Subject: Radio-controlled tiller for our orchard fleet

Hello,

We rent machines to orchards and vineyards. Our customers want to break up the soil under low branches without a driver on board. We need a radio-controlled tracked rotary tiller with a 24 kW diesel engine, 300 a year across our depots. Renters are not gentle: expect stones, stumps, mud, wet storage and a different operator every day. We want 3,000 hours before the first overhaul.

One pass should till at least 1.05 m wide and 120 mm deep and cover the machine's own tracks. The rotor must work steadily against 460 N m. The tilled edge must come within 70 mm of the machine's side, because the work that counts is next to the trunks. With the tiller raised and 30 kg of wet soil stuck to it, we want 90 mm under the blades.

It must be no more than 1.2 m high, 1.45 m wide and 3.1 m long with the tiller raised, and no more than 900 kg, to suit our trailers. Mean ground pressure should stay below 35 kPa. We need a working speed of 1.3 km/h or less, and at least 5 km/h between rows.

The operator drives, steers, lifts and tills from up to 80 m away. If the signal, the power or the engine fails, the machine must stop by itself and stay put on a 20 degree slope.

Our depots keep 12 V batteries and ordinary bearings. Bearings and drive wear parts should therefore be standard catalogue sizes, and a fitter should be able to change blades and take up wear with hand tools.

We are aiming for a works cost of about 8,500 euros. How and where you make it is up to you.

Regards,
Fleet purchasing

---

**What the orchard asks of the machine**

The rotor load governs. At 365 rpm, 460 N m is 460 × 38.2 = 17.6 kW of the engine's 24. Climbing 20 degrees at 1.1 km/h adds 700 × 9.81 × 0.34 × 0.31 = 0.7 kW. The other load cases are a blocked rotor, 10 kN on one sprocket (my estimate for track pull, tension and a trapped stone), and parking on the slope with everything dead.

**1. Getting 18 kW to the soil.** Hydraulic motors would make the layout easy, but at about 70% efficiency they deliver 16.8 kW, which is too little, and they cost more. Belts, gears and chains at about 85% deliver 20.4 kW. The drive is therefore mechanical, and oil only lifts, steers and declutches.

**2. Staying low and short.** A horizontal single-cylinder engine lies between the rails, with the gearbox behind it and the tiller's lift axis just behind that. Three XPB belts on the left join engine and gearbox. Their pulleys of 122 and 201 mm turn 2,200 rpm into about 1,300. A fourth belt drives the hydraulic pump.

**3. Not sinking.** At the 900 kg limit, 35 kPa needs 0.252 m² of track. Two 200 mm tracks bearing over the 630 mm between end road wheels give exactly that; 180 mm tracks would give 39 kPa. The rollers are unsprung, which saves cost and costs ride.

**4. Crawling and travelling.** Three gears alone spread the speed only 1.9 to 1, so a two-speed range follows them: 1.1 to 5.9 km/h. Gears slide on 27 mm hexagon bar, which needs no splines. When the tracks slip at about 550 N m, the final teeth carry 550 / 0.0855 = 6.4 kN, or 6,400 / (26 × 3 × 0.30) = 274 MPa at the root, so the gears are case-hardened 16MnCr5. Gears are chosen by a hand lever and the range by a knob; powering every shift would eat into the cost aim.

**5. Steering and stopping without power.** Each half shaft has a dog clutch and a cone brake. Oil holds the dogs in; springs pull them out and brake with 5.8 kN. With 12 degree cones and a friction of 0.1 that is 5,800 × 0.059 × 0.1 / 0.208 = 165 N m a track. The slope asks 700 × 9.81 × 0.34 × 0.080 / 2 = 93. Lost signal, the stop button or a dead battery all end in this state.

A stalled engine alone would not: stored oil would keep the brakes off until the operator lets go or the pressure falls. A magnetic pickup therefore stands 1 mm before the flywheel's rim. Its 8 mm plate is bolted to the engine's foot, so it follows when the belts are tensioned. Two holes drilled in the rim give two pulses a turn; even at 600 rpm one comes every 60 / (2 × 600) = 0.05 s. When they come slower than at idle, or not at all, the driver board cuts both brake valves.

**6. Carrying the sprocket.** Overhung 319 mm from its bearing in the gear case, a 35 mm shaft would see 10,000 × 319 / 4,200 = 760 MPa. A flange bearing 49 mm from the sprocket cuts this to 117 MPa. It sits on a 12 mm S355 plate welded round the rear outrigger.

**7. Tilling up to the trunks.** A chain case at the side would put its own 116 mm between blade and tree. The drive therefore runs down the middle, and only 54 mm of machine lies outside the outermost blade. The price is a strip of about 100 mm that no blade reaches; two wear shoes under the case split it.

**8. Driving a tool that swings 32 degrees.** A joint shaft would have to work through that whole swing. Instead, one chain ends on the lift axis and a second starts there, so neither changes length.
- Outer chain: 20B-1, 14 to 14 teeth, pull at full power 24 / 5.66 = 4.2 kN.
- Rotor chain: 80H-2, 11 to 23 teeth, pull 24 / 3.56 = 6.7 kN.
- Both run in oil, with a bowed spring on the slack side.

**9. Surviving a stump.** The main clutch slips at 290 N m, against 175 from the engine. The tiller's tooth clutch then sees 290 × 29 / 17 = 495 of its 630 N m. Its teeth may meet only at a standstill, so the driver board holds it off until the drive has been out for about 6 s.

**10. Lifting.** A 50/25 cylinder at 14 MPa pulls 20.6 kN. Its lever is shortest, 116 mm, with the tiller down: 2,400 N m. Tiller and soil need about 170 × 9.81 × 0.49 = 820 N m. A pilot check valve holds the tool up. The left tube arm stands 217 mm from its tube's bearing and is bent across its thickness, so it is 20 mm thick; the right one stands 46 mm away and is 10.

**11. Blades and flap.** Twenty-four single blades sit on a helix, each held by one M10 bolt. The rear flap rides on two sprung rods.

**Making 300 a year**
- Frame: sawn S235 hollow section and laser-cut plate, welded. It needs no dies.
- Gear case, chain case, chain bath, road wheels, idlers: sand-cast iron with draft; joints milled, bearing seats bored, wheels turned.
- Shafts: turned from hexagon bar, seats ground. Gears: turned, hobbed and hardened, with broached or ground bores.
- Hood skins: drawn from laser-cut 1.2 mm blanks. Cowl: bent.
- Tiller plates: laser-cut, the cover and flap bent. Blades: cut, bent, hardened, ground.
- Bought: engine, speed pickup, tracks, belts, chains, bearings, seals, hydraulics, tooth clutch, radio, lamps, battery.

**Cables and hoses**
- The loom runs along the right rail, away from the belts. The aerial stands outside the steel cowl.
- Hoses run from a valve bank on the right. A stainless shield stands between muffler and belts.

**Assembly**
1. Weld and paint the frame; fit road wheels and idlers.
2. Fit the oil tank. Lower in the finished gearbox, its half shafts passing down the axle plates' slots.
3. Fit outer bearings, sprockets and tracks.
4. Fit pump, valves, engine, speed pickup, belts and battery.
5. Lay the tiller in its split bearings, close the outer chain and its bath, bolt in the last two pillars of the right tube arm, and connect the cylinder.
6. Fit controls, cowl and hood.

**Service**
- The hood tips 70 degrees on its nose.
- Screws tension the tracks and the drive belts.
- Blades unbolt singly.

**Check against the brief**

| Target | Result |
|---|---|
| 24 kW diesel, 12 V | Met: 24 kW at 2,200 rpm, 12 V battery |
| Tilled width 1.05 m, tracks covered | Met: 1.17 m between outer blade tips, 1.04 m over the track gear; blades cut 1.17 − 0.10 = 1.07 m. The middle strip is only split: will that do for the buyer? |
| Depth 120 mm | Met: 133 mm on level ground |
| Rotor 460 N m | Met on power: 17.6 kW, or 18.3 climbing, of about 20.4; chain life to be worked out and tested |
| Edge within 70 mm | Met: 54 mm |
| Raised clearance 90 mm with 30 kg of soil | 109 mm under clean blades; sag and tipping under the soil's weight are still to be worked out |
| Height 1.2 m | Met: 1.09 m with the handset parked on top |
| Width 1.45 m, length 3.1 m | Met: 1.28 m and 2.79 m |
| Mass 900 kg | Estimated at 700 kg, possibly 780; to be weighed |
| Ground pressure 35 kPa | Met: 27 kPa at 700 kg, 30 at 780 |
| Speeds: 1.3 km/h at most, 5 at least | Met: 1.1 and 5.9 km/h |
| Radio range 80 m | Handset rated 100 m, to be tested; missed for reverse and gear changes, which are set at the machine. Question to the buyer: may gear and range stay hand-set, though the interlock then allows reverse by radio only from first gear? |
| Stop and hold on 20 degrees | Lost signal or power: met by calculation, 165 N m against 104 at 780 kg, to be tested. Engine alone: met by the same calculation, to be tested, since the speed pickup makes the driver board cut both brake valves once the engine drops below idle, at a speed to be set by test. Tipping back with the tiller raised: not shown, needs the centre of mass |
| 3,000 hours | To be tested; the sprocket bearing reaches (34.1 / 11.8)³ = 24 million turns, about 11,000 h at 37 rpm; the lives of belts, gears and rotor chain have yet to be calculated |
| Mud, wet storage | Not shown: wheel and rotor bearings are sealed and the control box is IP65, but receiver and dash need a rating |
| Catalogue parts, hand tools | Hand tools: met, with one bolt a blade and screws for tracks and belts. Catalogue sizes: met for belts, chains and bearings, missed for brake rings, sprockets and chain wheels, which are our own; would the depots stock these from us? The blades are ours too, but are no part of the drive |
| 8,500 euros | Not costed, parts list to be priced before release; served by the mechanical drive, hexagon shafts, hand gear change and welded frame |

Reverse must be chosen at the machine, not by radio. To cure that in first gear, the first-and-reverse rail needs a 12 V actuator worked from the handset, free to move only once the tracks are braked and both clutches have been out for about 6 s; it must leave the rail free for the hand lever, and its force, room and cost have to be worked out.

Still open: the rotor chain has no margin beyond a service factor of 1.5, because a larger small wheel has no room. If its calculated life under shock falls short, the chain case must grow. Starting to till takes a stop of about 6 s.

The model below still lacks the reverse actuator. I won't release it without that.

design.py (build123d, millimetres) builds the pieces and their assembly, and ends with product, the parts list, where each made piece names the folder of its shop programs. Its other words: bodies: what moves as one, the first standing still; joins: how the copies of a body hold; joints: a tree, each at 0 in the pose drawn; stops: copies that meet at the end of a range; loops: pins that close a linkage; couples: gears, screws, belts and cables; followers: pushed along until they touch; rolls: how it runs on the floor; springs: their two ends; cables: drawn only; order: each copy with the way it comes from, and how far; show: about six seconds of the product at work; along: threaded on before the wire is fixed; pushed: stays until it is moved on; bends: pressed aside as the other moves; digs: goes into the ground; yearly: how many are made in a year; spec: the ratings, loads, sizes and flows of such a product; drives: what moves each axis; tools: tool points with their payload. Part 1 of 5:

FILE: design.py
"""Radio-controlled tracked rotary tiller, 24 kW. x points to the machine's right, y forward, z up."""
from collections import namedtuple
from functools import cache
from math import acos, asin, atan2, cos, degrees, dist, hypot, pi, radians, sin, sqrt, tan

from build123d import *


def polar(r, angle, centre=(0, 0)):
    return (centre[0] + r * cos(radians(angle)), centre[1] + r * sin(radians(angle)))


def bearing_to(a, b):
    return degrees(atan2(b[1] - a[1], b[0] - a[0]))


def meeting(a, r, b, s, hand=1):
    """The point r from a and s from b."""
    return polar(r, bearing_to(a, b) + hand * degrees(acos((r * r + dist(a, b) ** 2 - s * s) / (2 * r * dist(a, b)))), a)


def oblong(u0, u1, v0, v1, r=0):
    return [(u0, v0, r), (u1, v0, r), (u1, v1, r), (u0, v1, r)]


def both_sides(half):
    """A symmetric outline from the corners of its right half."""
    return [*half, *((-c[0], *c[1:]) for c in half[::-1] if c[0])]


def ring_of(count, r, start=0, centre=(0, 0)):
    return [polar(r, start + 360 * k / count, centre) for k in range(count)]


def hexagon(flats):
    return ring_of(6, flats / sqrt(3))


def beside(corners, by):
    """The open run of corners moved to its left."""
    ways = [bearing_to(a[:2], b[:2]) for a, b in zip(corners, corners[1:])]
    out = []
    for c, come, go in zip(corners, ways[:1] + ways, ways + ways[-1:]):
        bend = (go - come + 180) % 360 - 180
        out.append((*polar(by / cos(radians(bend / 2)), come + bend / 2 + 90, c[:2]), c[2] - by * (1 if bend > 0 else -1) if len(c) > 2 and c[2] else 0))
    return out


def shrunk(corners, by):
    """A closed outline moved inward."""
    hand = 1 if sum(a[0] * b[1] - a[1] * b[0] for a, b in zip(corners, corners[1:] + corners[:1])) > 0 else -1
    return [(u, v, r and max(r, 3)) for u, v, r in beside([corners[-1], *corners, corners[0]], by * hand)[1:-1]]


def turned_about(points, angle, centre):
    return [polar(hypot(*p), bearing_to((0, 0), p) + angle, centre) for p in points]


def flipped(points):
    """The same places on a piece that faces left."""
    return [(u, -v) for u, v in points]


def on_run(a, b, s):
    return polar(s, bearing_to(a, b), a)


# ---------------------------------------------------------------- sizes; a pair is (y, z) unless it is a place on a piece
# Fits of rolling bearings: the bore is so much under size (M7), the seat so much over (k5); the lead-in of a bore; the end float of a gear shaft, each way
UNDER, OVER, LEAD_IN, END_FLOAT = 0.02, 0.012, 0.8, 0.2

# Frame
RAIL_X, RAIL_W, RAIL_H, RAIL_Y, FRAME_Z = 235, 40, 60, (90, 1200), 248
TUBE, TUBE_WALL = 50, 4
RAIL_IN, RAIL_OUT, RAIL_TOP, BED_Z, TUBE_Z = RAIL_X - RAIL_W / 2, RAIL_X + RAIL_W / 2, FRAME_Z + RAIL_H, FRAME_Z + TUBE, FRAME_Z + TUBE / 2
CROSS_Y, BEARER_Y = (250, 470), (723, 1103)
BEARER_W, BEARER_T, ENGINE_SLIDE, PUMP_SLIDE = 96, 6, 16, 10  # engine and pump slide so far each way to tension the belts
BEAM_SLEEVE = (13, 20)  # keeps a bolt from crushing the hollow section
BUMPER = both_sides([(RAIL_OUT, RAIL_Y[1]), (240, 1436, 13), (206, 1482, 13), (70, 1530, 13)])
TAIL_T = 12
HOOD_HINGE, HOOD_HINGE_X, HOOD_LIFT, HOOD_HEEL, RIB_T = (1520, 326), 45, 70, (-20, -45), 5  # the open hood rests 18 degrees past centre
HOOD_STOP = turned_about([(HOOD_HEEL[0] - 6.5, HOOD_HEEL[1])], -HOOD_LIFT, (0, 0))[0]

# Tracks: 200 wide, 39 links of 72
TRACK_X, TRACK_W, TRACK_LINKS, CARCASS, CORD, LUG = 410, 200, 39, 14, 6, 18
WHEEL_R, WHEEL_PITCH = 68, 210
ROAD_WHEELS = [(190 + k * WHEEL_PITCH, WHEEL_R + CARCASS + LUG) for k in range(4)]
IDLER, IDLER_R, AXLE, SPROCKET_R, SPROCKET_TEETH = (1079, TUBE_Z), 86, (5, 292), 74, 7
TRACK_WHEELS = [(AXLE, SPROCKET_R), (ROAD_WHEELS[0], WHEEL_R), (ROAD_WHEELS[-1], WHEEL_R), (IDLER, IDLER_R)]
BEAM, BEAM_Y, HANGER_H, HANGER_HALF, HANGER_BOLT, HANGER_FOOT = 60, (120, 895), 41, 33, 52, 14
BEAM_Z = ROAD_WHEELS[0][1] + HANGER_H
POST_Y, GUIDE_Y, GUIDE_END_T, STEM_Y, FORK_HALF = (190, 610, 820), (575, 860), 16, (640, 964), 33
# Each half shaft's outer bearing stands inside the track, next to the sprocket, on a plate of the rear outrigger; the unit's sizes are those of JIS B 1557 FCX08
AXLE_PLATE_X, AXLE_PLATE_T, AXLE_RIM, AXLE_SLOT, AXLE_COLLAR = 340, 12, 68, 40, 48
UNIT_X, UNIT_D, UNIT_T, UNIT_SPIGOT, UNIT_HOLES = AXLE_PLATE_X + AXLE_PLATE_T, 133, 11, 92, ring_of(4, 55.5, 45)
AXLE_BOLTS = turned_about(UNIT_HOLES, 0, AXLE)
STEM = 40  # EN 10219 40 x 40 x 4, with 1 mm of play a side in its guide

# Belts: XPB section, grooves at 19
CRANK, INPUT, PUMP = (913, 461), (158, 585), (349, 401)
CRANK_PULLEY_D, CLUTCH_PULLEY_D, PUMP_PULLEY_D = 122, 201, 135
VEE_W, VEE_DEEP, VEE_DATUM, BELT_H = 16.3, 17.5, 3.5, 13  # ISO 4183 SPB: the groove's top width, its depth, and its datum line under the rim
BELT_X, PUMP_BELT_X, FLYWHEEL_X, PUMP_X = (200, 219, 238), 181, 165, 150
ENGINE_FEET, ENGINE_BASE, JACK = [(x, y) for x in (-55, 85) for y in BEARER_Y], 210, (-55, BED_Z + 15)
# The speed pickup stands 1 mm before the flywheel's rim, on a plate that slides with the engine; its places are (x, z) from the crankshaft
PICKUP, PICKUP_T, PICKUP_FEET = (-132, 0), 8, [(-30, -148), (10, -148)]
PICKUP_FACE, PICKUP_TIP = CRANK[0] + ENGINE_BASE + PICKUP_T, 201 - ENGINE_BASE - PICKUP_T
PULLEY_SCREWS, PUMP_SCREWS = ring_of(3, 22), [(0, -42), (0, 42)]

# Main clutch, measured leftward from the middle: two sintered discs under 3.3 kN slip at 290 N m, which guards the whole drive; the engine gives 175
# The drum runs on a quill of the gear case, so that neither the belts' pull nor the release thrust reaches the input shaft.
RELEASE_X, RELEASE_T, DRUM_X, DISC_X, DISC_T, MIDDLE_T, COVER_X, RELEASE, CLUTCH_WEAR = 147, 8, 178, 192, 8, 7.5, 258, 2, 3
DRUM_BORE, PLATE_PLAY = 158, 1
DRUM_HUB, DRUM_SEAT, PLATE_X = RELEASE_X + RELEASE_T + RELEASE, (160, 187), DISC_X + 2 * DISC_T + MIDDLE_T
QUILL_D, QUILL_BORE, QUILL_PILOT, QUILL_FLANGE, QUILL_T, PISTON, PISTON_FLOOR = 42, 26, 46, 114, 8, (48, 64), 5
SPLINE, SPLINE_MODULE, SPLINE_PLAY, SPLINE_X = 23, 1, 0.1, (191, 225)
CLUTCH_PINS, CLUTCH_SPRINGS, SPRING_POCKET, COVER_SCREWS = ring_of(3, 72, 60), ring_of(6, 52, 30), 26, ring_of(6, 90, 30)

# Gearbox: (3 + 1) x 2 speeds, module 3, sliding on hexagon shafts
# It runs at 1.1 to 5.9 km/h, and at 0.8 in low reverse. The tracks slip at about 550 N m on the bull gear, which limits the load of the travel gears.
MODULE, BACKLASH, NARROW, WIDE, BULL_W, SHIFT, RANGE_SHIFT, SPACER, HEX, HUB_HEX, AXLE_HEX = 3, 0.3, 14, 28, 26, 17, 16.5, 35, 27, 30, 36
TIP_CHAMFER, POINTING_D, POINTING_ANGLE = 1.5, 9, 120  # the ends of teeth that are slid into mesh are pointed
HEX_X, BOSS_X, WALL_X, SEAT_X, CASE_X, CASE_WALL, EAR_T, DRAFT = 83.5, 86, 98, 99.5, 106, 8, 14, 1.5
MAIN_X = SEAT_X - 17  # inner face of the bearings of 35 bore
PINION, SECOND, THIRD, SECOND_WHEEL, FIRST_WHEEL, TAKE_OFF_WHEEL, MIDDLE_WHEEL, BULL = 17, 21, 25, 29, 33, 29, 47, 57


def centres(a, b):
    return MODULE * (a + b) / 2


COUNTER = polar(centres(PINION, FIRST_WHEEL), -85, INPUT)
RANGE = polar(centres(PINION, FIRST_WHEEL), -105, COUNTER)
MIDDLE = meeting(RANGE, centres(PINION, MIDDLE_WHEEL), AXLE, centres(PINION, BULL))
REVERSE = meeting(INPUT, centres(PINION, THIRD), COUNTER, centres(PINION, FIRST_WHEEL))
TAKE_OFF = polar(centres(FIRST_WHEEL, TAKE_OFF_WHEEL), 165.5, COUNTER)
SHAFTS = [INPUT, COUNTER, REVERSE, RANGE, MIDDLE, TAKE_OFF]
FIRST_X = 6 - HEX_X  # left faces of the gear pairs
LOW_X, REVERSE_X, SECOND_X = FIRST_X + NARROW, FIRST_X + 2 * SHIFT, FIRST_X + 2 * NARROW + SPACER
THIRD_X, FINAL_X, TAKE_OFF_X = SECOND_X + NARROW + SPACER, 2 * SPACER - HEX_X, HEX_X - WIDE
MIDDLE_X = FINAL_X + WIDE
SLIDERS = [(FIRST_X, NARROW), (SECOND_X + SHIFT + 1, 2 * NARROW), (LOW_X + 1, 2 * NARROW)]  # drawn in first gear, low range
CLIP_T = 1.5
CLIPS = {INPUT: [TAKE_OFF_X - CLIP_T], COUNTER: [FIRST_X - CLIP_T, THIRD_X + NARROW], REVERSE: [FIRST_X - CLIP_T, LOW_X, REVERSE_X - CLIP_T, REVERSE_X + NARROW],
         RANGE: [MIDDLE_X - CLIP_T, MIDDLE_X + WIDE], MIDDLE: [MIDDLE_X + WIDE]}
LEVER, LEVER_LEAN, FINGER, LEVER_TOP = (64, 745), 6.5, 79, 272
SHIFT_RAILS = [(LEVER[0] - 9, 640), (LEVER[0] + 9, 640)]
SHIFT_RAILS.append(polar(dist(SHIFT_RAILS[1], INPUT), 180, RANGE))
RAIL_D, RAIL_THROWS, RAIL_SHIFTS, FORKED = 11.9, (SHIFT, SHIFT, RANGE_SHIFT), (-SHIFT, 0, -RANGE_SHIFT), (INPUT, INPUT, RANGE)
RAIL_ENDS, RAIL_POCKET, RANGE_BLOCK, RANGE_KNOB_X, RAIL_SEAL = (-113, 135), 12.5, 50, -176, (12, 16, 3)
# A ball under 80 N holds each rail. A fourth lies between the two main rails, and lets one of them move only while it sinks into the other's deep neutral groove.
DETENT_X, BALL, DETENT_BORE, DETENT_SPRING, GEAR_GROOVE, NEUTRAL_GROOVE = CASE_X + 8, 8, 8.5, (5.6, 8, 16), 2.5, 3.7  # a groove is given by half its width
SELECTOR = (LEVER[0], SHIFT_RAILS[0][1])
SELECTOR_HOLES, RANGE_HOLES = [(-14, 18), (14, 18)], [(-22, 0), (22, 0)]
SELECTOR_SCREWS, RANGE_SCREWS = turned_about(SELECTOR_HOLES, 0, SELECTOR), turned_about(RANGE_HOLES, 0, SHIFT_RAILS[2])
# Springs draw each steering sleeve off its dogs and, after 11 of the cylinders' 15 mm, into its brake with 5.8 kN: 165 N m a track, where a slope of 20 degrees asks 93.
STEERING_WAY, STEERING_ARM, STEERING_EAR, STEERING_D, STEERING_LONG, STEERING_ROD_X, STEER, STEER_STROKE = 108, 71, 28, 40, 115, CASE_X + 22, 11, 15
YOKE_EYES, BRAKE_HOLES = ring_of(2, STEERING_ARM), [polar(STEERING_ARM, way) for way in (60, 120, 240, 300)]
STEERING, BRAKE_SCREWS = (turned_about(places, STEERING_WAY, AXLE) for places in (YOKE_EYES, BRAKE_HOLES))
STEERING_SCREWS = [ear for c in STEERING for ear in ring_of(2, STEERING_EAR, STEERING_WAY + 90, c)]
QUILL_HOLES, MAGNET_EARS = ring_of(3, 48, 13), ring_of(2, 74, 55)
RELEASE_SCREWS, MAGNET_SCREWS = turned_about(QUILL_HOLES, 0, INPUT), turned_about(MAGNET_EARS, 0, TAKE_OFF)
SIGHT, SIGHT_D, SIGHT_HOLES = (106, 460), 24, ring_of(3, 25, 30)  # the covered opening in the left wall looks at the range gears
SIGHT_SCREWS = turned_about(SIGHT_HOLES, 0, SIGHT)
MOUNT_BOLTS = [(138, 322), (196, 458), (185, 392)]
CASE_ROOM = [(AXLE, 93), (MIDDLE, 79), (REVERSE, 48), ((82, 652), 44)]

# Tiller, raised
PIVOT, LOWERING = (-125, 436), 32
CHAIN_X, ROTOR_ARM, ARM_WAY = 184, 492, 191
# A chain's pitch, roller, width inside, plate thickness and height, pin and its length; its wheels' tooth width and height over the pitch circle; its rows
Chain = namedtuple("Chain", "pitch roller inside plate high pin long tooth tip rows")
OUTER_SIZE = Chain(31.75, 19.05, 19.6, 4, 26.4, 10.2, 41.3, 18.5, 8, (0,))  # ISO 606 20B-1
INNER_SIZE = Chain(25.4, 15.88, 15.8, 4, 24.1, 7.9, 68.8, 14.6, 6.5, (-16.3, 16.3))  # ISO 606 80H-2
OUTER_TEETH, INNER_TEETH, OUTER_LINKS, INNER_LINKS = (14, 14), (11, 23), 28, 56  # the rotor cuts downward at 365 rpm, 6 to 1 from the engine
# The outer chain runs in an oil bath, parted along its shafts above the oil; places on it are along and across from the pivot
BATH_WAY, BATH_SPAN, BATH_HALF, BATH_INSIDE, BATH_WALL, BATH_FLAT = bearing_to(PIVOT, TAKE_OFF), dist(PIVOT, TAKE_OFF), 28, 22.5, 5, 60
BATH_ROOMS = {-1: [((0, 3), 90.5), ((BATH_SPAN - 2, 3), 96)], 1: [((0, -3), 90.5), ((BATH_SPAN + 3.5, -3), 90.5)]}  # of pan and lid
BATH_LUGS, BATH_LUG_T, BATH_FEET, BATH_FOOT_HALF, BATH_PLUG = (-104.5, BATH_SPAN + 108), 14, [(120, -112), (205, -114)], 8, (-22, -40)
BATH_BOLTS = turned_about(BATH_FEET, BATH_WAY, PIVOT)
MAGNET_D, MAGNET_NECK, MAGNET_HEX, MAGNET_SEAT = 130, 65, 55, (160, 198)
BOW_T, BATH_BOW, CASE_BOW = 1.5, (43, 80, 5.8), (73, 100, 9.4)  # a bowed spring (width, half length, rise) on the wall of each case takes up the chain's slack run
ROTOR = polar(ROTOR_ARM, ARM_WAY, PIVOT)
CYLINDER_PIN, MAST_PIN, STROKE = (-26, 580), (-317, 622), 80
PLATE_IN, PLATE_T, COVER_T, COVER_RIB_T, CROSS_TUBE_D, MAST_X, ARM_T, RIGHT_ARM_X = 597, 6, 3, 10, 57, 43, 10, 235
# The mast plates lie on the chain case's flanks; its bosses stand out further, and washers set the left tube arm clear of them
CHAIN_BEARING_X, CHAIN_INSIDE, CHAIN_CASE_X, ARM_WASHER = 35, 37, 58, (13, 30, 6)
PLATE_OUT, MAST_OUT = PLATE_IN + PLATE_T, MAST_X + ARM_T
LEFT_ARM_X, THICK_ARM_T = MAST_OUT + ARM_WASHER[2], 20
CHAIN_ROOM, CHAIN_WALL, CHAIN_SHAFTS, CHAIN_PLUG = [((0, 0), 61.5), ((300, -10), 90.5), ((ROTOR_ARM, 0), 109.5), ((300, 10), 90.5)], 5.5, [(0, 0), (ROTOR_ARM, 0)], (380, 0)
TIE_RODS, PILLAR, PILLAR_TAP = [(u, s * v) for u, v in ((80, 86), (180, 100)) for s in (-1, 1)], 22, 28
CHAIN_CASE_BOLTS, CHAIN_CASE_DOWELS = [(u, s * v) for u, v in ((335, 123), (490, 131), (617, 40)) for s in (-1, 1)], [(412, -124), (412, 124)]
PIVOT_BEARING_X, PIVOT_HOLES = 218, [polar(42, 135 + 70 * k) for k in range(4)]  # the pivot shaft's outer bearing, on the right tube arm; its screws swing clear of the saddle's
SIDE_PLATE = [(-48, 499, 70), (-40, 382, 70), (-235, 264, 500), (-430, 224, 500), (-632, 230, 85), (-660, 316, 10), (-932, 411, 8), (-768, 688, 115)]
COVER = [(-362, 470), (-335, 572, 8), (-700, 668, 8), (-768, 652, 8), (-835, 577)]
COVER_BOLTS = [*(polar(k * 118, 165.3, (-322, 546)) for k in range(4)), (-746, 632), (-800, 580)]
FLANGE_BOLTS = [polar(55, a) for a in (17, 90, 163, 197, 270, 343)]
HOUSING_BOLTS, CAP_SCREWS, HOUSING_TURN, FLANGE_TURN = ring_of(4, 63), ring_of(4, 42), -12, -14
FLAP_HINGE, FLAP_HALF, FLAP_LIFT = (-827, 542), 593, 29  # the spring rods then meet the cover
FLAP = [(-842, 566), (-1060, 516, 5), (-1120, 510, 5), (-1220, 530, 8), (-1229, 483)]
ROD_X, ROD_D, ROD_EYE, SWIVEL = 417, 18, (-1190, 596), (-862, 714)
ROD_WAY, ROD_SPAN = bearing_to(ROD_EYE, SWIVEL), dist(ROD_EYE, SWIVEL)
LONG_SPRING, SHORT_SPRING, SWIVEL_HALF = 220, 48, 15
ROD_CLIPS = (28, round(ROD_SPAN + SWIVEL_HALF + SHORT_SPRING + 5, 1))
ROTOR_D, ROTOR_X, BLADES, BLADE_T, BLADE_BOLT = 70, (CHAIN_CASE_X + 9, 578), 12, 8, 70
BLADE_X, BLADE_STEP, BLADE_TURN = [524 - 37.5 * k for k in range(BLADES)], 150, 243
BLADE_KNEE, BLADE_WAY, BLADE_W, BLADE_BEND, BLADE_R, BLADE_TIP, BEVEL = (176, 70), 60, 46, 78, 30, 34, 25
BLADE_EDGE = [(124, -15.5), polar(-80, BLADE_WAY, polar(BLADE_W / 2, BLADE_WAY - 90, BLADE_KNEE)), polar(BLADE_W / 2, BLADE_WAY - 90, BLADE_KNEE)]
BLADE_BACK, BLADE_LAND, BEVEL_RUN, SOCKET_HALF, SOCKET_SLOT = polar(BLADE_W / 2, BLADE_WAY + 90, BLADE_KNEE), 1.5, 130, 8, (31.5, 8.5)
BLADE_SHANK = [(42, -15.5), (*BLADE_EDGE[0], 20), (*BLADE_EDGE[1], 20), BLADE_EDGE[2], BLADE_BACK, (*polar(-76, BLADE_WAY, BLADE_BACK), 36), (42, 15.5)]
SADDLE_W, SADDLE_BOLT, SADDLE_SCREWS, COLLAR_PLAY = 38, 46, [(-24, -44), (24, -44)], 0.75
CYLINDER_GRIP, MAST_GRIP = 50.2, 2 * MAST_OUT + 0.2

# Headed pins: diameter, grip, groove, clip
HINGE_PIN_SIZE, HOOD_PIN_SIZE = (12, PLATE_OUT - FLAP_HALF + 5.3, 9, 1.1), (8, RIB_T + 6.8, 6, 0.7)

# Hydraulics and electrics
TANK_X, TANK_Y, TANK_DEPTH, TANK_T, TANK_TOP = 95, (281, 439), 125, 2, BED_Z + 10
TANK_STUDS, TANK_FILLER, TANK_PORTS = [(x, y) for x in (-60, 60) for y in CROSS_Y], (50, 400), [(5, 330), (60, 320)]
VALVE, VALVE_BOLTS = (170, 385, RAIL_TOP + 4), [(0, -60), (0, 40)]
BATTERY, BATTERY_SIZE, STRAP_STUD, LOOM_Y = (0, 1325, FRAME_Z + 4), (242, 175, 190), 146, (1010, 860, 710)
STAY_X, STAY_T, STAY_BOLTS, COWL_BOLTS = CASE_X + 12, 4, [(285, 494), (315, 494)], [(-70, 298), (70, 298)]
BRACE_T, BRACE_BOLT, SHIELD_SCREWS, AERIAL = 3, (82, 683), [(300, 560), (300, 680)], (RAIL_X, 125, RAIL_TOP)
BOX, BOX_SCREWS, RECEIVER, RECEIVER_SCREWS = (262, 680), [(-40, 0), (40, 0)], (262, 830), [(-52, 0), (52, 0)]
BOARD, BOARD_ROW, BOARD_HOLES = (150, 100), 42, [(u, v) for u in (-70, 70) for v in (-45, 45)]
THROTTLE, THROTTLE_SCREWS = (127, 800, 544), [(60, -22), (60, 22)]


# Hood, cowl and dash
SKIN, PANEL_T = 1.2, 1.5
HOOD_REAR, HOOD_FOOT, COWL_FRONT, COWL_REAR = 524, 316, 518, 30
SEAM = Plane((0, HOOD_REAR, 797), x_dir=(1, 0, 0), z_dir=(0, 0.125, 1))
NOSE_SEAM = Plane((0, 1448, HOOD_FOOT), z_dir=(0, 1, 0.235))
# Contours of the sides and nose: height at the rear, slope, half widths at the rear, the middle and the shoulder, the corner (x, y), the tip
HOOD_ROWS = [(HOOD_FOOT, 0, 270, 262, 243, (208, 1468), 1534), (440, 0.02, 278, 266, 243, (200, 1468), 1550), (580, 0.05, 278, 266, 239, (186, 1452), 1550),
             (700, 0.088, 270, 254, 224, (170, 1424), 1526), (797, 0.125, 247, 226, 197, (152, 1397), 1490)]
# Contours of the top: height over the seam, lean of the skin, tail, half widths, corner and tip
CROWN_ROWS = [(0, 90, 100, *HOOD_ROWS[-1][2:]), (22, 60, 120, 235, 215, 186, (141, 1384), 1473), (44, 32, 170, 211, 194, 166, (123, 1346), 1428),
              (64, 18, 280, 156, 158, 134, (98, 1260), 1335), (81, 12, 440, 98, 108, 92, (66, 1120), 1180), (91, 5, 590, 46, 54, 46, (32, 950), 990)]
# The corners of the nose are tucked in below a crease; the top's raised middle is a wedge that runs out in the mesh
SILL_ROWS = [(HOOD_FOOT - 5, 290, 280, 242, (197, 1461), 1537), (356, 295, 285, 252, (209, 1471), 1552)]
SPINE, SPINE_RISE, SPINE_END = ((150, 560, 862), (1, 0.22, 1.19)), 0.3, 1330
SKIRT_BEVEL_Y, SKIRT_BEVEL_TURN = 830, 4
SKIRT = [(500, 598), (560, 592), (660, 578), (880, 528), (1050, 482, 25), (1125, 385), (1198, 315), (1198, 280), (500, 280)]
SCOOP = [((254, 960, 648), (-1, -0.05, -0.17)), ((254, 965, 648), (-0.8, -0.2, -1)), ((254, 965, 648), (-0.8, 0.25, -1)), ((256, 690, 705), (-1.2, -0.8, -0.7)),
         ((238, 1080, 690), (-1, 0.25, -0.2)), ((0, 0, 850), (0, 0, 1)), ((340, 0, 0), (1, 0, 0))]
VENT = [(1178, 570, 8), (1320, 542, 10), (1388, 385, 8), (1286, 393, 10)]
MARKER = [(1342, 546, 4), (1388, 533, 4), (1418, 411, 4), (1396, 415, 4)]
GRILLE = both_sides([(172, 362, 14), (160, 512, 8)])
HEADLAMP = both_sides([(160, 520, 14), (196, 590, 20), (188, 652, 12), (0, 628)])
AIR_SLOT = both_sides([(108, 657, 10), (160, 715)])
FUEL_FILLER, WATER_FILLER, FLOAT = (0, 1055), (0, 770), (25, 775)
COWL = both_sides([(277, 560), (277, 690, 3), (246, 820, 3), (206, 857, 3), (110, 880, 3)])
COWL_EDGE = [(530, 597), (492, 576), (290, 576), (COWL_REAR, 612)]
ARCH = [(296, 500), (286, 728, 118), (42, 728, 112), (12, 500)]
DASH_FOOT = Plane((0, COWL_REAR, 612), z_dir=(0, 0.12, 1))
EXHAUST, EXHAUST_D, MUFFLER_X = (-125, 415), 57, -102
PANEL = Plane((0, -118, 816), x_dir=(1, 0, 0), z_dir=(0, -sin(radians(40)), cos(radians(40))))
DASH_REAR = -188
PANEL_EDGE = both_sides([(124, -76, 6), (120, 70, 8), (0, 82, 400)])
PANEL_SCREWS = [(s * 115, v) for s in (-1, 1) for v in (-68, 60)]
PANEL_WINDOW = oblong(-108, 108, -66, 64, 12)
GAUGES, WARNING_LAMP, STOP_BUTTON, ROCKER, LIGHT_SWITCH, KEY_SWITCH = [(-67, 32), (67, 32)], (0, 32), (-70, -38), (0, -38), (60, -30), (94, -52)
TOGGLES, START_BUTTON = [(x, 692) for x in (-62, 12, 86)], (58, 668)
DASH_HOLES = [*((12, c) for c in TOGGLES), (16, START_BUTTON), (22, (122, 698)), (8, (-92, 668)), (8, (8, 664)), (8, (112, 662))]
CHEEK_HOLES, CHEEK_HOLE = [(8, 740), (-31, 739), (12, 660)], 7  # in the left cheek


# ---------------------------------------------------------------- sketches and features
UP = (Align.CENTER, Align.CENTER, Align.MIN)
CUT = Mode.SUBTRACT
SIDES = (-1, 1)


def line_of(corners, close=False):
    """A wire through corners (u, v) or (u, v, radius)."""
    points, edges, ends = [Vector(*c[:2]) for c in corners], [], []
    for k, (c, p) in enumerate(zip(corners, points)):
        if len(c) < 3 or not c[2]:
            ends.append((p, p))
            continue
        a, b = (points[k - 1] - p).normalized(), (points[(k + 1) % len(points)] - p).normalized()
        half = acos(a.dot(b)) / 2
        ends.append((p + a * (c[2] / tan(half)), p + b * (c[2] / tan(half))))
        edges.append(Edge.make_three_point_arc(ends[-1][0], p + (a + b).normalized() * (c[2] / sin(half) - c[2]), ends[-1][1]))
    edges += [Edge.make_line(a[1], b[0]) for a, b in zip(ends, ends[1:] + ends[:close]) if (a[1] - b[0]).length > 1e-6]
    return Wire(edges)


def shape(corners, plane=Plane.XY):
    """A sketch with those corners, facing the way the plane does."""
    face = Face(line_of(corners, True))
    return plane * (face if face.normal_at().Z > 0 else -face)


def band_edges(wheels, grow=0):
    """Arcs and straights of a band laid anticlockwise round wheels (centre, radius)."""
    ways = [bearing_to(a, b) - 90 + degrees(asin((r - s) / dist(a, b))) for (a, r), (b, s) in zip(wheels, wheels[1:] + wheels[:1])]
    edges = []
    for k, (c, r) in enumerate(wheels):
        come, go, (after, s) = ways[k - 1], ways[k], wheels[(k + 1) % len(wheels)]
        edges.append(Edge.make_three_point_arc(*(polar(r + grow, a, c) for a in (come, come + (go - come) % 360 / 2, go))))
        edges.append(Edge.make_line(polar(r + grow, go, c), polar(s + grow, go, after)))
    return edges


def band(wheels, grow=0, plane=Plane.XY):
    face = Face(Wire(band_edges(wheels, grow)))
    return plane * (face if face.normal_at().Z > 0 else -face)


def along_band(wheels, count, start=0.0):
    """Evenly spaced places on a band, with u along it and v pointing inward."""
    edges, places = band_edges(wheels), []
    length = sum(e.length for e in edges)
    for k in range(count):
        s = (start + k) % count * length / count
        for e in edges:
            if s <= e.length:
                way = e.tangent_at(s / e.length)
                places.append(Location(e.position_at(s / e.length), (0, 0, degrees(atan2(way.Y, way.X)))))
                break
            s -= e.length
    return places


def level(z):
    return Plane.XY.offset(z)


def prism(corners, z0, z1, plane=Plane.XY, mode=Mode.ADD):
    return extrude(shape(corners, plane.offset(z0)), z1 - z0, mode=mode)


def block(x0, x1, y0, y1, z0, z1, r=0, mode=Mode.ADD):
    return prism(oblong(x0, x1, y0, y1, r), z0, z1, mode=mode)


def pillow(x0, x1, y0, y1, z0, z1, r):
    """A block with all its edges rounded."""
    box = Solid.make_box(x1 - x0, y1 - y0, z1 - z0, Plane((x0, y0, z0)))
    add(box.fillet(r, box.edges()))


def turn(profile, at=((0, 0),), plane=Plane.XY, mode=Mode.ADD):
    """Revolves a profile of (diameter, z) or (diameter, z, radius) about each place."""
    body = Solid.revolve(shape([(c[0] / 2, *c[1:]) for c in profile], Plane.XZ), 360, Axis.Z)
    add([plane.location * Pos(*c) * body for c in at], mode=mode)


def pins(d, z0, z1, at=((0, 0),), plane=Plane.XY, mode=Mode.ADD):
    add([plane.location * Pos(*c, min(z0, z1)) * Solid.make_cylinder(d / 2, abs(z1 - z0)) for c in at], mode=mode)


def holes(d, at=((0, 0),), z0=-2000, z1=2000, plane=Plane.XY):
    pins(d, z0, z1, at, plane, CUT)


def slots(d, reach, at, plane=Plane.XY):
    """Through slots that reach so far each way along u."""
    for u, v in at:
        extrude(band([((u + s * reach, v), d / 2) for s in SIDES], 0, plane), 2000, both=True, mode=CUT)


def folded(corners, t):
    """The section of a folded sheet: one face runs through the corners, the metal lies to its left."""
    return [*corners, *beside(corners, t)[::-1]]


def box_tube(w, h, wall, length, inner_r=0):
    """Hollow section along z."""
    block(-w / 2, w / 2, -h / 2, h / 2, 0, length, wall + inner_r)
    block(wall - w / 2, w / 2 - wall, wall - h / 2, h / 2 - wall, 0, length, inner_r, CUT)


def facetted(facets, inset=0.0, radius=0.0):
    """The convex body behind facets (point, outward direction), with its edges rounded."""
    body = Solid.make_box(4000, 4000, 4000, Plane((-2000, -2000, -2000)))
    for point, way in facets:
        body = body.split(Plane(point, z_dir=way).offset(-inset), Keep.BOTTOM)
    return body.fillet(radius - inset, body.edges()) if radius else body


def paired(facets):
    """Facets of the right side, and their mirror images."""
    return [*facets, *(((-p[0], *p[1:]), (-n[0], *n[1:])) for p, n in facets if n[0])]


def with_mirror(body):
    return [body, body.mirror(Plane.YZ)]


def stepped(z, steps, c=1):
    """The profile of a shaft from z through steps (diameter, up to z), with chamfered ends."""
    profile = []
    for d, to in steps:
        profile, z = [*profile, (d, z), (d, to)], to
    (a, z0), (b, z1) = profile[0], profile[-1]
    return [(0, z0), (a - 2 * c, z0), (a, z0 + c), *profile[1:-1], (b, z1 - c), (b - 2 * c, z1), (0, z1)]


def bush(bore, d, z0, z1):
    return [(bore, z0), (d, z0), (d, z1), (bore, z1)]


def bore(d, z0, z1, c=0.5):
    """A through bore with a lead-in at both ends."""
    turn([(0, z0), (d + 2 * c, z0), (d, z0 + c), (d, z1 - c), (d + 2 * c, z1), (0, z1)], mode=CUT)


def lead_in(d, z, way, at=((0, 0),)):
    """The chamfer at the mouth of bores that run from z toward way (1 or -1)."""
    turn([(0, z), (d + 2 * LEAD_IN, z), (d - 1, z + way * (LEAD_IN + 0.5)), (0, z + way * (LEAD_IN + 0.5))], at, mode=CUT)


KEYS = {18: (6, 6, 3.5)}  # DIN 6885 A: width, height, depth in the shaft


def keyway_top(d):
    return d / 2 + KEYS[d][1] - KEYS[d][2] + 0.3


def keyed_bore(d, z0, z1):
    bore(d, z0, z1)
    block(0, keyway_top(d), -KEYS[d][0] / 2, KEYS[d][0] / 2, z0, z1, mode=CUT)


HEX_PLAY = 0.25


def hexagon_bore(flats, z0, z1):
    prism(hexagon(flats + HEX_PLAY), z0, z1, mode=CUT)


def hexagon_end(z0, z1):
    """Six flats on a round shaft."""
    extrude(shape(hexagon(2 * HUB_HEX), level(z0)) - shape(hexagon(HUB_HEX), level(z0)), z1 - z0, mode=CUT)


def lean(height):
    return abs(height) * tan(radians(DRAFT))


def drafted(wheels, z0, z1, grow=0, mode=Mode.ADD):
    """A cast body round wheels, narrowing from z0 to z1."""
    add(Solid.make_loft([band(wheels, g, level(z)).outer_wire() for z, g in ((z0, grow + lean(z0)), (z1, grow - lean(z1)))], True), mode=mode)


def bosses(d, z0, z1, at):
    turn([(0, z0), (d + 2 * lean(z1 - z0), z0), (d, z1), (0, z1)], at)


def vee(d, z, deep=VEE_DEEP):
    """An SPB groove in a pulley of d, or with less depth its belt. A belt's flanks close as it bends, so a small pulley has the narrower angle."""
    half, angle = VEE_W / 2, 34 if d - 2 * VEE_DATUM <= 190 else 38
    root = half - deep * tan(radians(angle / 2))
    return [(d, z - half), (d - 2 * deep, z - root), (d - 2 * deep, z + root), (d, z + half)]


# ---------------------------------------------------------------- standard parts
HEADS = {6: (10, 4, 5.2), 8: (13, 5.3, 6.8), 10: (16, 6.4, 8.4), 12: (18, 7.5, 10.8), 14: (21, 8.8, 12.8), 16: (24, 10, 14.8), 20: (30, 12.5, 18)}  # flats, head, nut


def hex_head(flats, high):
    prism(hexagon(flats), 0, high)
    turn([(0, 0), (1.2 * flats, 0), (1.2 * flats, high - 0.09 * flats), (0.97 * flats, high), (0, high)], mode=Mode.INTERSECT)


@cache
def make_bolt(d, length):
    with BuildPart() as bolt:
        hex_head(*HEADS[d][:2])
        pins(d, -length, 0)
    return bolt.part


@cache
def make_nut(d):
    with BuildPart() as nut:
        hex_head(HEADS[d][0], HEADS[d][2])
        holes(d)
    return nut.part


@cache
def make_lock_nut(d):
    flats, _, high = HEADS[d]
    with BuildPart() as nut:
        add(make_nut(d))
        turn([(d, high), (0.94 * flats, high), (0.8 * flats, high + 0.3 * d), (d, high + 0.3 * d)])
    return nut.part


@cache
def make_weld_stud(length):
    with BuildPart() as stud:
        turn([(0, 0), (7.5, 0), (7.5, 0.8), (6, 0.8), (6, length), (0, length)])
    return stud.part


@cache
def make_screw(d, length, head, high):
    with BuildPart() as screw:
        turn([(0, -length), (d, -length), (d, 0), (head, 0), (head, high, high / 2), (0, high)])
        prism(hexagon(0.6 * d), high / 2, high, mode=CUT)
    return screw.part


@cache
def make_set_screw(d, length):
    with BuildPart() as screw:
        turn(stepped(-length, [(d, 0)], 0.6))
        prism(hexagon(d / 2), -0.39 * length, 0, mode=CUT)
    return screw.part


@cache
def make_ball():
    with BuildPart() as ball:
        Sphere(BALL / 2)
    return ball.part


@cache
def make_v_ring(d, wide):
    """It is stretched over a shaft of d; its lip runs on a wall at z = 0."""
    bore = 0.97 * d
    with BuildPart() as ring:
        turn([(bore, wide), (d + 8, wide), (d + 8, 3), (d + 3, 3), (d + 10, 0.8), (d + 10, 0), (d + 8, 0), (bore, 2.5)])
    return ring.part


@cache
def make_ring(inside, outside, width):
    """Washers, shims, seals, bushes and dowels."""
    with BuildPart() as ring:
        turn(bush(inside, outside, 0, width))
    return ring.part


BEARINGS = {6204: (20, 47, 14), 6206: (30, 62, 16), 6207: (35, 72, 17), 3207: (35, 72, 27), 205: (25, 52, 15), 207: (35, 72, 17)}
RACEWAYS = {205: (31.5, 34.7), 207: (44, 48)}  # of the NJ roller bearings: raceway and rib of the inner ring


def ball_row(number, play=0):
    # The balls are drawn as a plain ridge on the inner ring
    d, outside, width = BEARINGS[number]
    land, crest = (d + share * (outside - d) + 6 * play for share in (0.32, 0.7))
    near, far = 0.3 * width - play, 0.7 * width + play
    return [(land, 0), (land, near), (crest, near), (crest, far), (land, far), (land, width)]


@cache
def inner_ring(number):
    d, _, width = BEARINGS[number]
    with BuildPart() as ring:
        turn([(d, 0), *ball_row(number), (d, width)])
    return ring.part


@cache
def outer_ring(number):
    _, outside, width = BEARINGS[number]
    with BuildPart() as ring:
        turn([(outside, 0), *ball_row(number, 0.05), (outside, width)])
    return ring.part


@cache
def ribbed_ring(number):
    """The inner ring of an NJ bearing, which slides out of its rollers toward its rib."""
    (d, _, width), (raceway, rib) = BEARINGS[number], RACEWAYS[number]
    with BuildPart() as ring:
        turn([(d, 0), (rib, 0), (rib, 3), (raceway, 3), (raceway, width - 2), (raceway - 1, width), (d, width)])
    return ring.part


@cache
def roller_ring(number):
    # The outer ring of an NJ bearing; its rollers are drawn as a plain ridge
    (_, outside, width), rollers = BEARINGS[number], RACEWAYS[number][0] + 0.1
    with BuildPart() as ring:
        turn([(outside, 0), (outside - 8, 0), (outside - 8, 3), (rollers, 3), (rollers, width - 3), (outside - 8, width - 3), (outside - 8, width), (outside, width)])
    return ring.part


@cache
def make_circlip(inside, outside, t, gap):
    with BuildPart() as clip:
        turn(bush(inside, outside, 0, t))
        block(-outside, 0, -gap / 2, gap / 2, 0, t, mode=CUT)
    return clip.part


# ---------------------------------------------------------------- frame
@cache
def make_rail():
    with BuildPart() as rail:
        box_tube(RAIL_W, RAIL_H, TUBE_WALL, RAIL_Y[1] - RAIL_Y[0])
    return rail.part


BEARER = both_sides([(BEARER_W / 2, -TUBE), (BEARER_W / 2, 0, 2 * BEARER_T)])


@cache
def make_engine_bearer():
    with BuildPart() as bearer:
        prism(folded(BEARER, BEARER_T), -RAIL_IN, RAIL_IN)
        slots(15, ENGINE_SLIDE, [(0, x) for x, _ in ENGINE_FEET[::2]], Plane.XZ)
    return bearer.part


def make_jack_lug():
    with BuildPart() as lug:
        block(-25, 25, FRAME_Z - JACK[1], 20, 0, 12, 8)
        holes(12)
    return lug.part


@cache
def make_cross_member():
    with BuildPart() as member:
        box_tube(TUBE, TUBE, TUBE_WALL, 2 * RAIL_IN)
    return member.part


@cache
def make_outrigger():
    with BuildPart() as outrigger:
        box_tube(TUBE, TUBE, TUBE_WALL, TRACK_X - TUBE / 2 - RAIL_OUT)
    return outrigger.part


@cache
def make_post():
    with BuildPart() as post:
        box_tube(TUBE, TUBE, TUBE_WALL, FRAME_Z - BEAM_Z - BEAM)
    return post.part


BEAM_BOLTS, BEAM_DRAINS = [(0, y + s * HANGER_BOLT - BEAM_Y[0]) for y, _ in ROAD_WHEELS for s in SIDES], [(0, y - 30 - BEAM_Y[0]) for y, _ in ROAD_WHEELS[1::2]]


@cache
def make_track_beam():
    with BuildPart() as beam:
        box_tube(BEAM, BEAM, TUBE_WALL, BEAM_Y[1] - BEAM_Y[0])
        holes(BEAM_SLEEVE[1] + 0.2, BEAM_BOLTS, plane=Plane.XZ)
        holes(14, BEAM_DRAINS, plane=Plane.YZ)
    return beam.part


@cache
def make_beam_sleeve():
    with BuildPart() as sleeve:
        turn(bush(*BEAM_SLEEVE, 0, BEAM))
    return sleeve.part


@cache
def make_guide_tube():
    with BuildPart() as guide:
        box_tube(TUBE, TUBE, TUBE_WALL, GUIDE_Y[1] - GUIDE_Y[0], TUBE_WALL)
    return guide.part


@cache
def make_guide_end():
    with BuildPart() as end:
        block(-TUBE / 2, TUBE / 2, -TUBE / 2, TUBE / 2, 0, GUIDE_END_T, TUBE_WALL)
        holes(16)
    return end.part


SKID = both_sides([(100, 0), (100, 58, 24)])


@cache
def make_skid():
    with BuildPart() as skid:
        prism(folded(SKID, 8), -12, 12)
    return skid.part


def make_bumper():
    with BuildPart() as bumper:
        prism(folded(BUMPER, 5), 0, RAIL_H)
    return bumper.part


def make_battery_tray():
    with BuildPart() as tray:
        prism(beside(BUMPER, 5.2), 0, 4)
        split(bisect_by=Plane.ZX.offset(RAIL_Y[1]))
    return tray.part


@cache
def make_battery_stop():
    with BuildPart() as stop:
        block(-60, 60, -8, 8, 0, 10, 3)
    return stop.part


STRAP = both_sides([(STRAP_STUD + 12, 2), (BATTERY_SIZE[0] / 2 + 4, 2, 2), (BATTERY_SIZE[0] / 2 + 4, BATTERY_SIZE[2] + 2, 4)])


def make_battery_strap():
    with BuildPart() as strap:
        prism(folded(STRAP, 2), -15, 15, Plane.XZ)
        holes(8.5, [(s * STRAP_STUD, 0) for s in SIDES])
    return strap.part


@cache
def make_tail_plate():
    (y, z), (v, w) = AXLE, PIVOT
    with BuildPart() as plate:
        prism([(160, FRAME_Z, 5), (160, RAIL_TOP, 5), (y + 70, z + 45, 20), (y + 20, z + 45, 5), (y + 20, z - 20, 19), (y - 20, z - 20, 19), (y - 20, z + 55, 10),
               (v + 50, w - 22, 10), (v - 50, w - 22, 10), (v - 50, w - 80, 30), (y - 80, 195, 40), (y + 80, 195, 40)], 0, TAIL_T)
        holes(CROSS_TUBE_D + 3, [PIVOT])
        holes(13, [(v + a, w + b) for a, b in SADDLE_SCREWS])
    return plate.part


@cache
def make_axle_plate():
    """It is slid over the rear outrigger and welded all round; the half shaft comes down through its slot."""
    (y, z), half = AXLE, TUBE / 2 + 0.2
    with BuildPart() as plate:
        extrude(band([(AXLE, AXLE_RIM), ((POST_Y[0], TUBE_Z), AXLE_COLLAR)]), AXLE_PLATE_T)
        block(POST_Y[0] - half, POST_Y[0] + half, TUBE_Z - half, TUBE_Z + half, 0, AXLE_PLATE_T, TUBE_WALL, CUT)
        block(y - AXLE_SLOT / 2, y + AXLE_SLOT / 2, z, z + 2 * AXLE_RIM, 0, AXLE_PLATE_T, mode=CUT)
        holes(UNIT_SPIGOT + 0.4, [AXLE])
        holes(10.5, AXLE_BOLTS)
    return plate.part


@cache
def make_gearbox_mount():
    rear, front, foot = CROSS_Y[0] - TUBE / 2, CROSS_Y[0] + TUBE / 2 + 0.5, FRAME_Z + 6
    with BuildPart() as mount:
        prism([(rear, foot), (rear, BED_Z), (front, BED_Z), (front, foot), (298, foot, 8), (298, 458, 20), (334, 474, 10), (334, 515, 10), (250, 515, 20), (175, 480, 20), (116, 340, 30), (116, 300, 14)], 0, 8)
        holes(13, MOUNT_BOLTS)
        holes(8, STAY_BOLTS)
    return mount.part


def make_pump_bracket():
    y, z = PUMP
    with BuildPart() as bracket:
        prism([(CROSS_Y[0] - 20, BED_Z), (CROSS_Y[1] + 20, BED_Z), (CROSS_Y[1] + 20, BED_Z + 25, 10), (y + 40, z + 60, 20), (y - 40, z + 60, 20), (CROSS_Y[0] - 20, BED_Z + 25, 10)], 0, 8)
        slots(51, PUMP_SLIDE, [PUMP])
        slots(9, PUMP_SLIDE, [(y + a, z + b) for a, b in PUMP_SCREWS])
    return bracket.part


def make_valve_shelf():
    with BuildPart() as shelf:
        block(-50, RAIL_OUT - 10 - VALVE[0], -105, 105, -4, 0, 8)
        holes(9, VALVE_BOLTS)
    return shelf.part


BELT_KEEPER = (635, 414)


def make_belt_post():
    foot = RAIL_TOP - BELT_KEEPER[1]
    with BuildPart() as post:
        prism(both_sides([(20, foot), (20, 62, 3), (5.5, 62, 2), (5.5, -12, 5)]), 0, 5)
    return post.part


STAY_TOP = COWL[4][1] - SKIN
STAYS = [[(s * STAY_X, 476), (s * STAY_X, STAY_TOP, 10), (s * 50, STAY_TOP)][::s] for s in SIDES]
STAY_SCREWS = [(c[0] + u, c[1] + v) for c, screws in ((BOX, BOX_SCREWS), (RECEIVER, RECEIVER_SCREWS)) for u, v in screws]


def make_cowl_stay(s):
    """The right one carries the control box and the receiver, the left one the heat shield."""
    with BuildPart() as stay:
        prism(folded(STAYS[s > 0], STAY_T), -335, -130, Plane.XZ)
        prism([(120, 420), (265, 420), (265, 580), (185, 625), (185, 780), (120, 840)], -130, 130, Plane.YZ, CUT)
        holes(9, STAY_BOLTS, plane=Plane.YZ)
        holes(4, STAY_SCREWS, 0, 130, Plane.YZ)
        holes(6, SHIELD_SCREWS, -130, 0, Plane.YZ)
        holes(8, COWL_BOLTS)
    return stay.part

@cache
def make_dash_brace():
    """Welded under the cowl's roof and behind the dash, and bolted to the gear case"""
    (y, z), rear = BRACE_BOLT, DASH_REAR + SKIN
    with BuildPart() as brace:
        prism([(rear, z - 10), (y + 18, z - 10, 10), (y + 18, STAY_TOP), (y - 36, STAY_TOP), (y - 36, z + 36, 40), (rear, z + 26)], 0, BRACE_T)
        holes(10, [BRACE_BOLT])
    return brace.part


SHIELD = [(-STAY_X, 285), (-STAY_X, 322, 3), (-174, 350, 3), (-174, 505)]


def make_heat_shield():
    """It stands between the muffler and the belts, with air on both sides"""
    with BuildPart() as shield:
        prism(folded(SHIELD, PANEL_T), 530, 710)
        holes(7, SHIELD_SCREWS, plane=Plane.YZ)
    return shield.part


@cache
def make_hinge_post():
    foot, back = BATTERY[2] - HOOD_HINGE[1], HOOD_STOP[0] - 14
    with BuildPart() as post:
        prism([(back, foot), (-11, foot), (-11, -9.5), (9.5, -9.5, 9), (9.5, 9.5, 8), (back, HOOD_STOP[1] + 18, 10)], 0, 6)
        holes(8.2, [(0, 0), HOOD_STOP])
    return post.part


# ---------------------------------------------------------------- running gear
TRACK_LINKS_AT = along_band([(c, r + CORD) for c, r in TRACK_WHEELS], TRACK_LINKS, 0.3)


@cache
def make_track():
    half, top = TRACK_W / 2, CORD - CARCASS
    tread = [(9, 0, 17, LUG - 6), (18, 1, 18, LUG), (68, 8, 17, LUG), (half - 1, 10, 13, 3)]  # across, sweep, half width at the foot, height
    lugs = [Solid.make_loft([Pos(s * 18 + sweep, top, s * z) * line_of(both_sides([(foot, 3), (foot - 0.5 * high, -high)]), True) for z, sweep, foot, high in tread], True) for s in SIDES]
    horns = [Solid.extrude(shape([(23, CORD - 3), (49, CORD - 3), (41, CORD + 22), (31, CORD + 22)], level(z)), (0, 0, 13)) for z in (-28, 15)]
    window = Solid.make_box(36, 60, 24, Plane((-18, -40, -12)))
    cord = [(c, r + CORD) for c, r in TRACK_WHEELS]
    with BuildPart() as track:
        extrude(band(TRACK_WHEELS, CARCASS), half, both=True)
        extrude(band(TRACK_WHEELS), half, both=True, mode=CUT)
        add([place * Pos(-s * 18, 0) * lug for s, lug in zip(SIDES, lugs) for place in along_band(cord, TRACK_LINKS, 0.8 + s * 0.2)]
            + [place * Pos(-36, 0) * horn for horn in horns for place in along_band(cord, TRACK_LINKS, 0.8)])
        add([place * window for place in TRACK_LINKS_AT], mode=CUT)
        split(bisect_by=Plane.ZX)
    return track.part


def hanger_casting(stock=0):
    with BuildPart() as hanger:
        for s in SIDES:
            drafted([((0, 0), 32), ((0, 8), 32)], 0, s * (HANGER_HALF - 1))
        foot = oblong(-HANGER_BOLT - 16, HANGER_BOLT + 16, HANGER_H - HANGER_FOOT - 2, HANGER_H + 3, 3)
        loft([shape(shrunk(foot, lean(z)), level(z)) for z in (-BEAM / 2, 0, BEAM / 2)], ruled=True)
        turn([(0, -40), (41, -40), (38, 0), (41, 40), (0, 40)], mode=CUT)
    return hanger.part


@cache
def make_roller_hanger():
    bolts = [(s * HANGER_BOLT, 0) for s in SIDES]
    with BuildPart() as hanger:
        add(hanger_casting())
        block(-80, 80, HANGER_H, 60, -40, 40, mode=CUT)
        for s in SIDES:
            holes(47 - UNDER, z0=s * (HANGER_HALF - 14), z1=s * 40)
            lead_in(47, s * (HANGER_HALF - 1), -s)
        holes(13, bolts, plane=Plane.XZ)
        holes(25, bolts, HANGER_FOOT - HANGER_H, 0, Plane.XZ)
    return hanger.part


HUB_END, AXLE_END = 80, 96


@cache
def make_roller_axle():
    shoulder, seat, fit = HANGER_HALF - 14, HUB_END - 4, 20 + OVER
    with BuildPart() as axle:
        turn(stepped(-AXLE_END, [(16, -HUB_END), (13, -seat), (19.96, -HANGER_HALF), (fit, -shoulder), (26, shoulder), (fit, HANGER_HALF), (19.96, seat), (13, HUB_END), (16, AXLE_END)], 1.5))
    return axle.part


def wheel_casting(stock=0):
    d, back = 2 * (WHEEL_R + stock), HANGER_HALF + 3
    rear = back - 2.5 * stock
    with BuildPart() as wheel:
        turn([(0, rear), (d + stock, rear), (d, 78 + stock), (122, 78 + stock), (119, back + 7, 4), (48, back + 7, 4), (45, HUB_END + stock), (0, HUB_END + stock)])
        for way in (90, 210, 330):
            prism(both_sides([(4.5, back + 5), (3, 72)]), 20, 62, Plane.YZ.rotated((0, 0, way)))
    return wheel.part


@cache
def make_road_wheel():
    with BuildPart() as wheel:
        add(wheel_casting())
        pins(28, HANGER_HALF, HANGER_HALF + 3)
        bore(20, HANGER_HALF, HUB_END)
    return wheel.part


@cache
def make_hub_cap():
    with BuildPart() as cap:
        prism(hexagon(41), 0, 13)
        turn([(0, 13), (38, 13), (38, 25), (32, 28), (0, 28)])
        turn([(0, 0), (16, 0), (16, 17), (14, 17), (14, 21), (0, 25)], mode=CUT)
    return cap.part


def idler_casting(stock=0):
    d, hub = 2 * (IDLER_R + stock), 20 + stock
    half = [(36, 0), (38, hub), (66, hub), (68, 5, 4), (146, 5, 4), (148, 13), (d, 13), (d + stock / 2, 0)]
    with BuildPart() as idler:
        turn([*half, *((c[0], -c[1], *c[2:]) for c in half[-2:0:-1])])
    return idler.part


@cache
def make_idler():
    seat = 47 - UNDER
    with BuildPart() as idler:
        add(idler_casting())
        turn([(0, -20), (41, -20), (41, -14), (seat, -14), (seat, 14), (49.5, 14), (49.5, 15.85), (seat, 15.85), (seat, 19), (49, 20), (0, 20)], mode=CUT)
    return idler.part


FORK = [(26, FORK_HALF + 10), (STEM_Y[1] - IDLER[0], FORK_HALF + 10, 25), (STEM_Y[1] - IDLER[0], -FORK_HALF - 10, 25), (26, -FORK_HALF - 10)]


@cache
def make_idler_fork():
    with BuildPart() as fork:
        prism(folded(FORK, 10), -25, 25)
        holes(20.2, plane=Plane.XZ)
    return fork.part


@cache
def make_idler_stem():
    with BuildPart() as stem:
        box_tube(STEM, STEM, TUBE_WALL, STEM_Y[1] - STEM_Y[0], TUBE_WALL)
    return stem.part


@cache
def make_stem_end():
    with BuildPart() as end:
        block(-19, 19, -19, 19, 0, 10, 4)
    return end.part


@cache
def make_idler_axle():
    out = FORK_HALF + 10
    with BuildPart() as axle:
        turn(stepped(-out - 23, [(16, -out - 2), (13, 2 - out), (19.98, out), (34, out + 8)], 1.5))
    return axle.part


@cache
def make_idler_spacer():
    with BuildPart() as spacer:
        turn(bush(20.2, 28, 14, FORK_HALF))
    return spacer.part


HUB, TAKE_OFF_HUB, PIVOT_HUB, INNER_HUB, SPROCKET_HOLES = (-14, 20), (-OUTER_SIZE.tooth / 2, 19), (-19, 19), (0.2 - CHAIN_BEARING_X, CHAIN_BEARING_X - 0.2), ring_of(SPROCKET_TEETH, 50)


@cache
def make_track_sprocket():
    tooth = [(60, -15), (SPROCKET_R + 3, -15, 10), (SPROCKET_R + 19, -7, 4), (SPROCKET_R + 19, 7, 4), (SPROCKET_R + 3, 15, 10), (60, 15)]
    with BuildPart() as sprocket:
        with BuildSketch() as rim:
            Circle(SPROCKET_R)
            with PolarLocations(0, SPROCKET_TEETH):
                add(shape(tooth))
            offset(amount=5.5)
            offset(amount=-5.5)
        extrude(amount=10, both=True)
        pins(60, *HUB)
        holes(16, SPROCKET_HOLES)
        hexagon_bore(HUB_HEX, *HUB)
    return sprocket.part


@cache
def make_end_washer():
    with BuildPart() as washer:
        turn(bush(13, 46, 0, 6))
    return washer.part


@cache
def make_flange_bearing():
    with BuildPart() as unit:
        turn([(57, -11), (UNIT_SPIGOT, -11), (UNIT_SPIGOT, 0), (UNIT_D, 0), (UNIT_D, UNIT_T), (102, UNIT_T), (98, 26), (57, 26)])
        holes(12, UNIT_HOLES)
        holes(18, UNIT_HOLES, UNIT_T)
    return unit.part


@cache
def make_flange_race():
    """The insert's inner ring, with the slit taper sleeve, which its nut has drawn tight on the shaft."""
    with BuildPart() as race:
        turn([(34.92, -8), (43, -8), (43, -6), (56.4, -6), (56.4, 26.5), (58, 26.5), (58, 36), (40, 36), (40, 38), (34.92, 38)])
    return race.part


# ---------------------------------------------------------------- engine, about its crankshaft; bought complete
GOVERNOR, THROTTLE_STROKE = (THROTTLE[1] - 18, THROTTLE[2]), 25
THROTTLE_HOLES = [(THROTTLE[1] - CRANK[0] + y, THROTTLE[2] - CRANK[1] + z) for y, z in THROTTLE_SCREWS]


def make_engine():
    foot = BED_Z - CRANK[1]
    with BuildPart() as engine:
        block(-80, 110, -ENGINE_BASE, ENGINE_BASE, foot, foot + 30, 14)
        pillow(-85, 115, -160, 165, foot + 15, 139, 28)
        pillow(-68, 98, -330, -130, -85, 100, 20)
        pillow(-72, 102, -412, -320, -80, 80, 10)
        pillow(-45, 75, -470, -395, -55, 60, 22)
        extrude(band([((0, 0), 62), ((-105, -30), 58), ((70, -70), 45)], 0, Plane.YZ.offset(105)), 40)
        pins(120, -97, -80, plane=Plane.YZ)
        holes(60.2, z0=-100, z1=-40, plane=Plane.YZ)
        holes(14, [(x, y - CRANK[0]) for x, y in ENGINE_FEET], foot, foot + 26)
        holes(6, THROTTLE_HOLES, 100, 115, Plane.YZ)
        holes(8, PICKUP_FEET, -ENGINE_BASE, 16 - ENGINE_BASE, Plane.XZ)
        extrude(band([((GOVERNOR[0] - CRANK[0] + run, GOVERNOR[1] - CRANK[1]), 3.1) for run in (0, THROTTLE_STROKE)], 0, Plane.YZ.offset(105)), 10, mode=CUT)
    return engine.part


def make_flywheel():
    with BuildPart() as flywheel:
        turn([(0, 41), (60, 41), (60, 100), (400, 100, 4), (400, FLYWHEEL_X, 4), (300, FLYWHEEL_X), (290, 130), (130, 130), (122, FLYWHEEL_X), (0, FLYWHEEL_X)])
        pins(19.9, FLYWHEEL_X, FLYWHEEL_X + 8)
        holes(10, PULLEY_SCREWS, FLYWHEEL_X - 22, FLYWHEEL_X)
        for s in SIDES:  # the speed pickup counts these
            holes(20, [(0, -PICKUP[0])], s * 192, s * 201, Plane.XZ)
    return flywheel.part


def make_fuel_tank():
    with BuildPart() as tank:
        pillow(-92, 122, -22, 270, 139, 292, 30)
        turn(stepped(285, [(56, 312), (76, 332)], 4), [(FUEL_FILLER[0], FUEL_FILLER[1] - CRANK[0])])
    return tank.part


def make_hopper():
    y = WATER_FILLER[1] - CRANK[0]
    with BuildPart() as hopper:
        pillow(-88, 118, -265, -28, 139, 335, 22)
        block(-45, 45, y - 80, y + 70, 330, 365, 18)
        block(-40, 40, y - 75, y + 65, 338, 365, 14, CUT)
        turn([(0, 330), (4, 330), (4, 436), (14, 438, 5), (14, 452, 5), (0, 452)], [(FLOAT[0], FLOAT[1] - CRANK[0])])
    return hopper.part


MUFFLER_TOP, SPIGOT, EXHAUST_SCREW = 790, 50.4, 20


def make_muffler():
    x, y, top = MUFFLER_X, EXHAUST[1] - CRANK[0], MUFFLER_TOP - CRANK[1]
    with BuildPart() as muffler:
        turn([(0, 30), (52, 30), (52, 62), (62, 62), (62, 72), (52, 72), (52, 92), (120, 98, 14), (120, top, 6), (0, top)], [(x, y)])
        pins(SPIGOT, top, top + 35, [(EXHAUST[0], y)])
        holes(46, [(EXHAUST[0], y)], top - 60, top + 35)
        pillow(x - 28, x + 28, y - 30, y + 160, 4, 54, 22)
        pins(46, x, -72, [(y + 132, 29)], Plane.YZ)
    return muffler.part


def make_air_cleaner():
    with BuildPart() as cleaner:
        turn([(0, 5), (50, 5), (50, 110), (124, 116, 12), (124, 190), (132, 190), (132, 200), (124, 200), (124, 280, 14), (60, 286), (60, 305), (96, 305), (90, 330, 10), (0, 334)], [(140, -366)])
        pins(46, 102, 140, [(-366, 32)], Plane.YZ)
    return cleaner.part


def make_starter():
    with BuildPart() as starter:
        turn(stepped(-92, [(70, -50), (90, 105)], 5), [(212, -40)], Plane.YZ)
        turn(stepped(-60, [(48, 40), (8, 58)]), [(222, 22)], Plane.YZ)
        block(-50, 80, 165, 185, -70, -10)
    return starter.part


def make_throttle_actuator():
    with BuildPart() as actuator:
        block(-12, -8, 48, 72, -30, 30)
        pillow(-9, 22, 20, 100, -13, 13, 4)
        holes(8.2, [(12, 0)], -70, 0, Plane.XZ)
        holes(6.6, THROTTLE_SCREWS, plane=Plane.YZ)
    return actuator.part
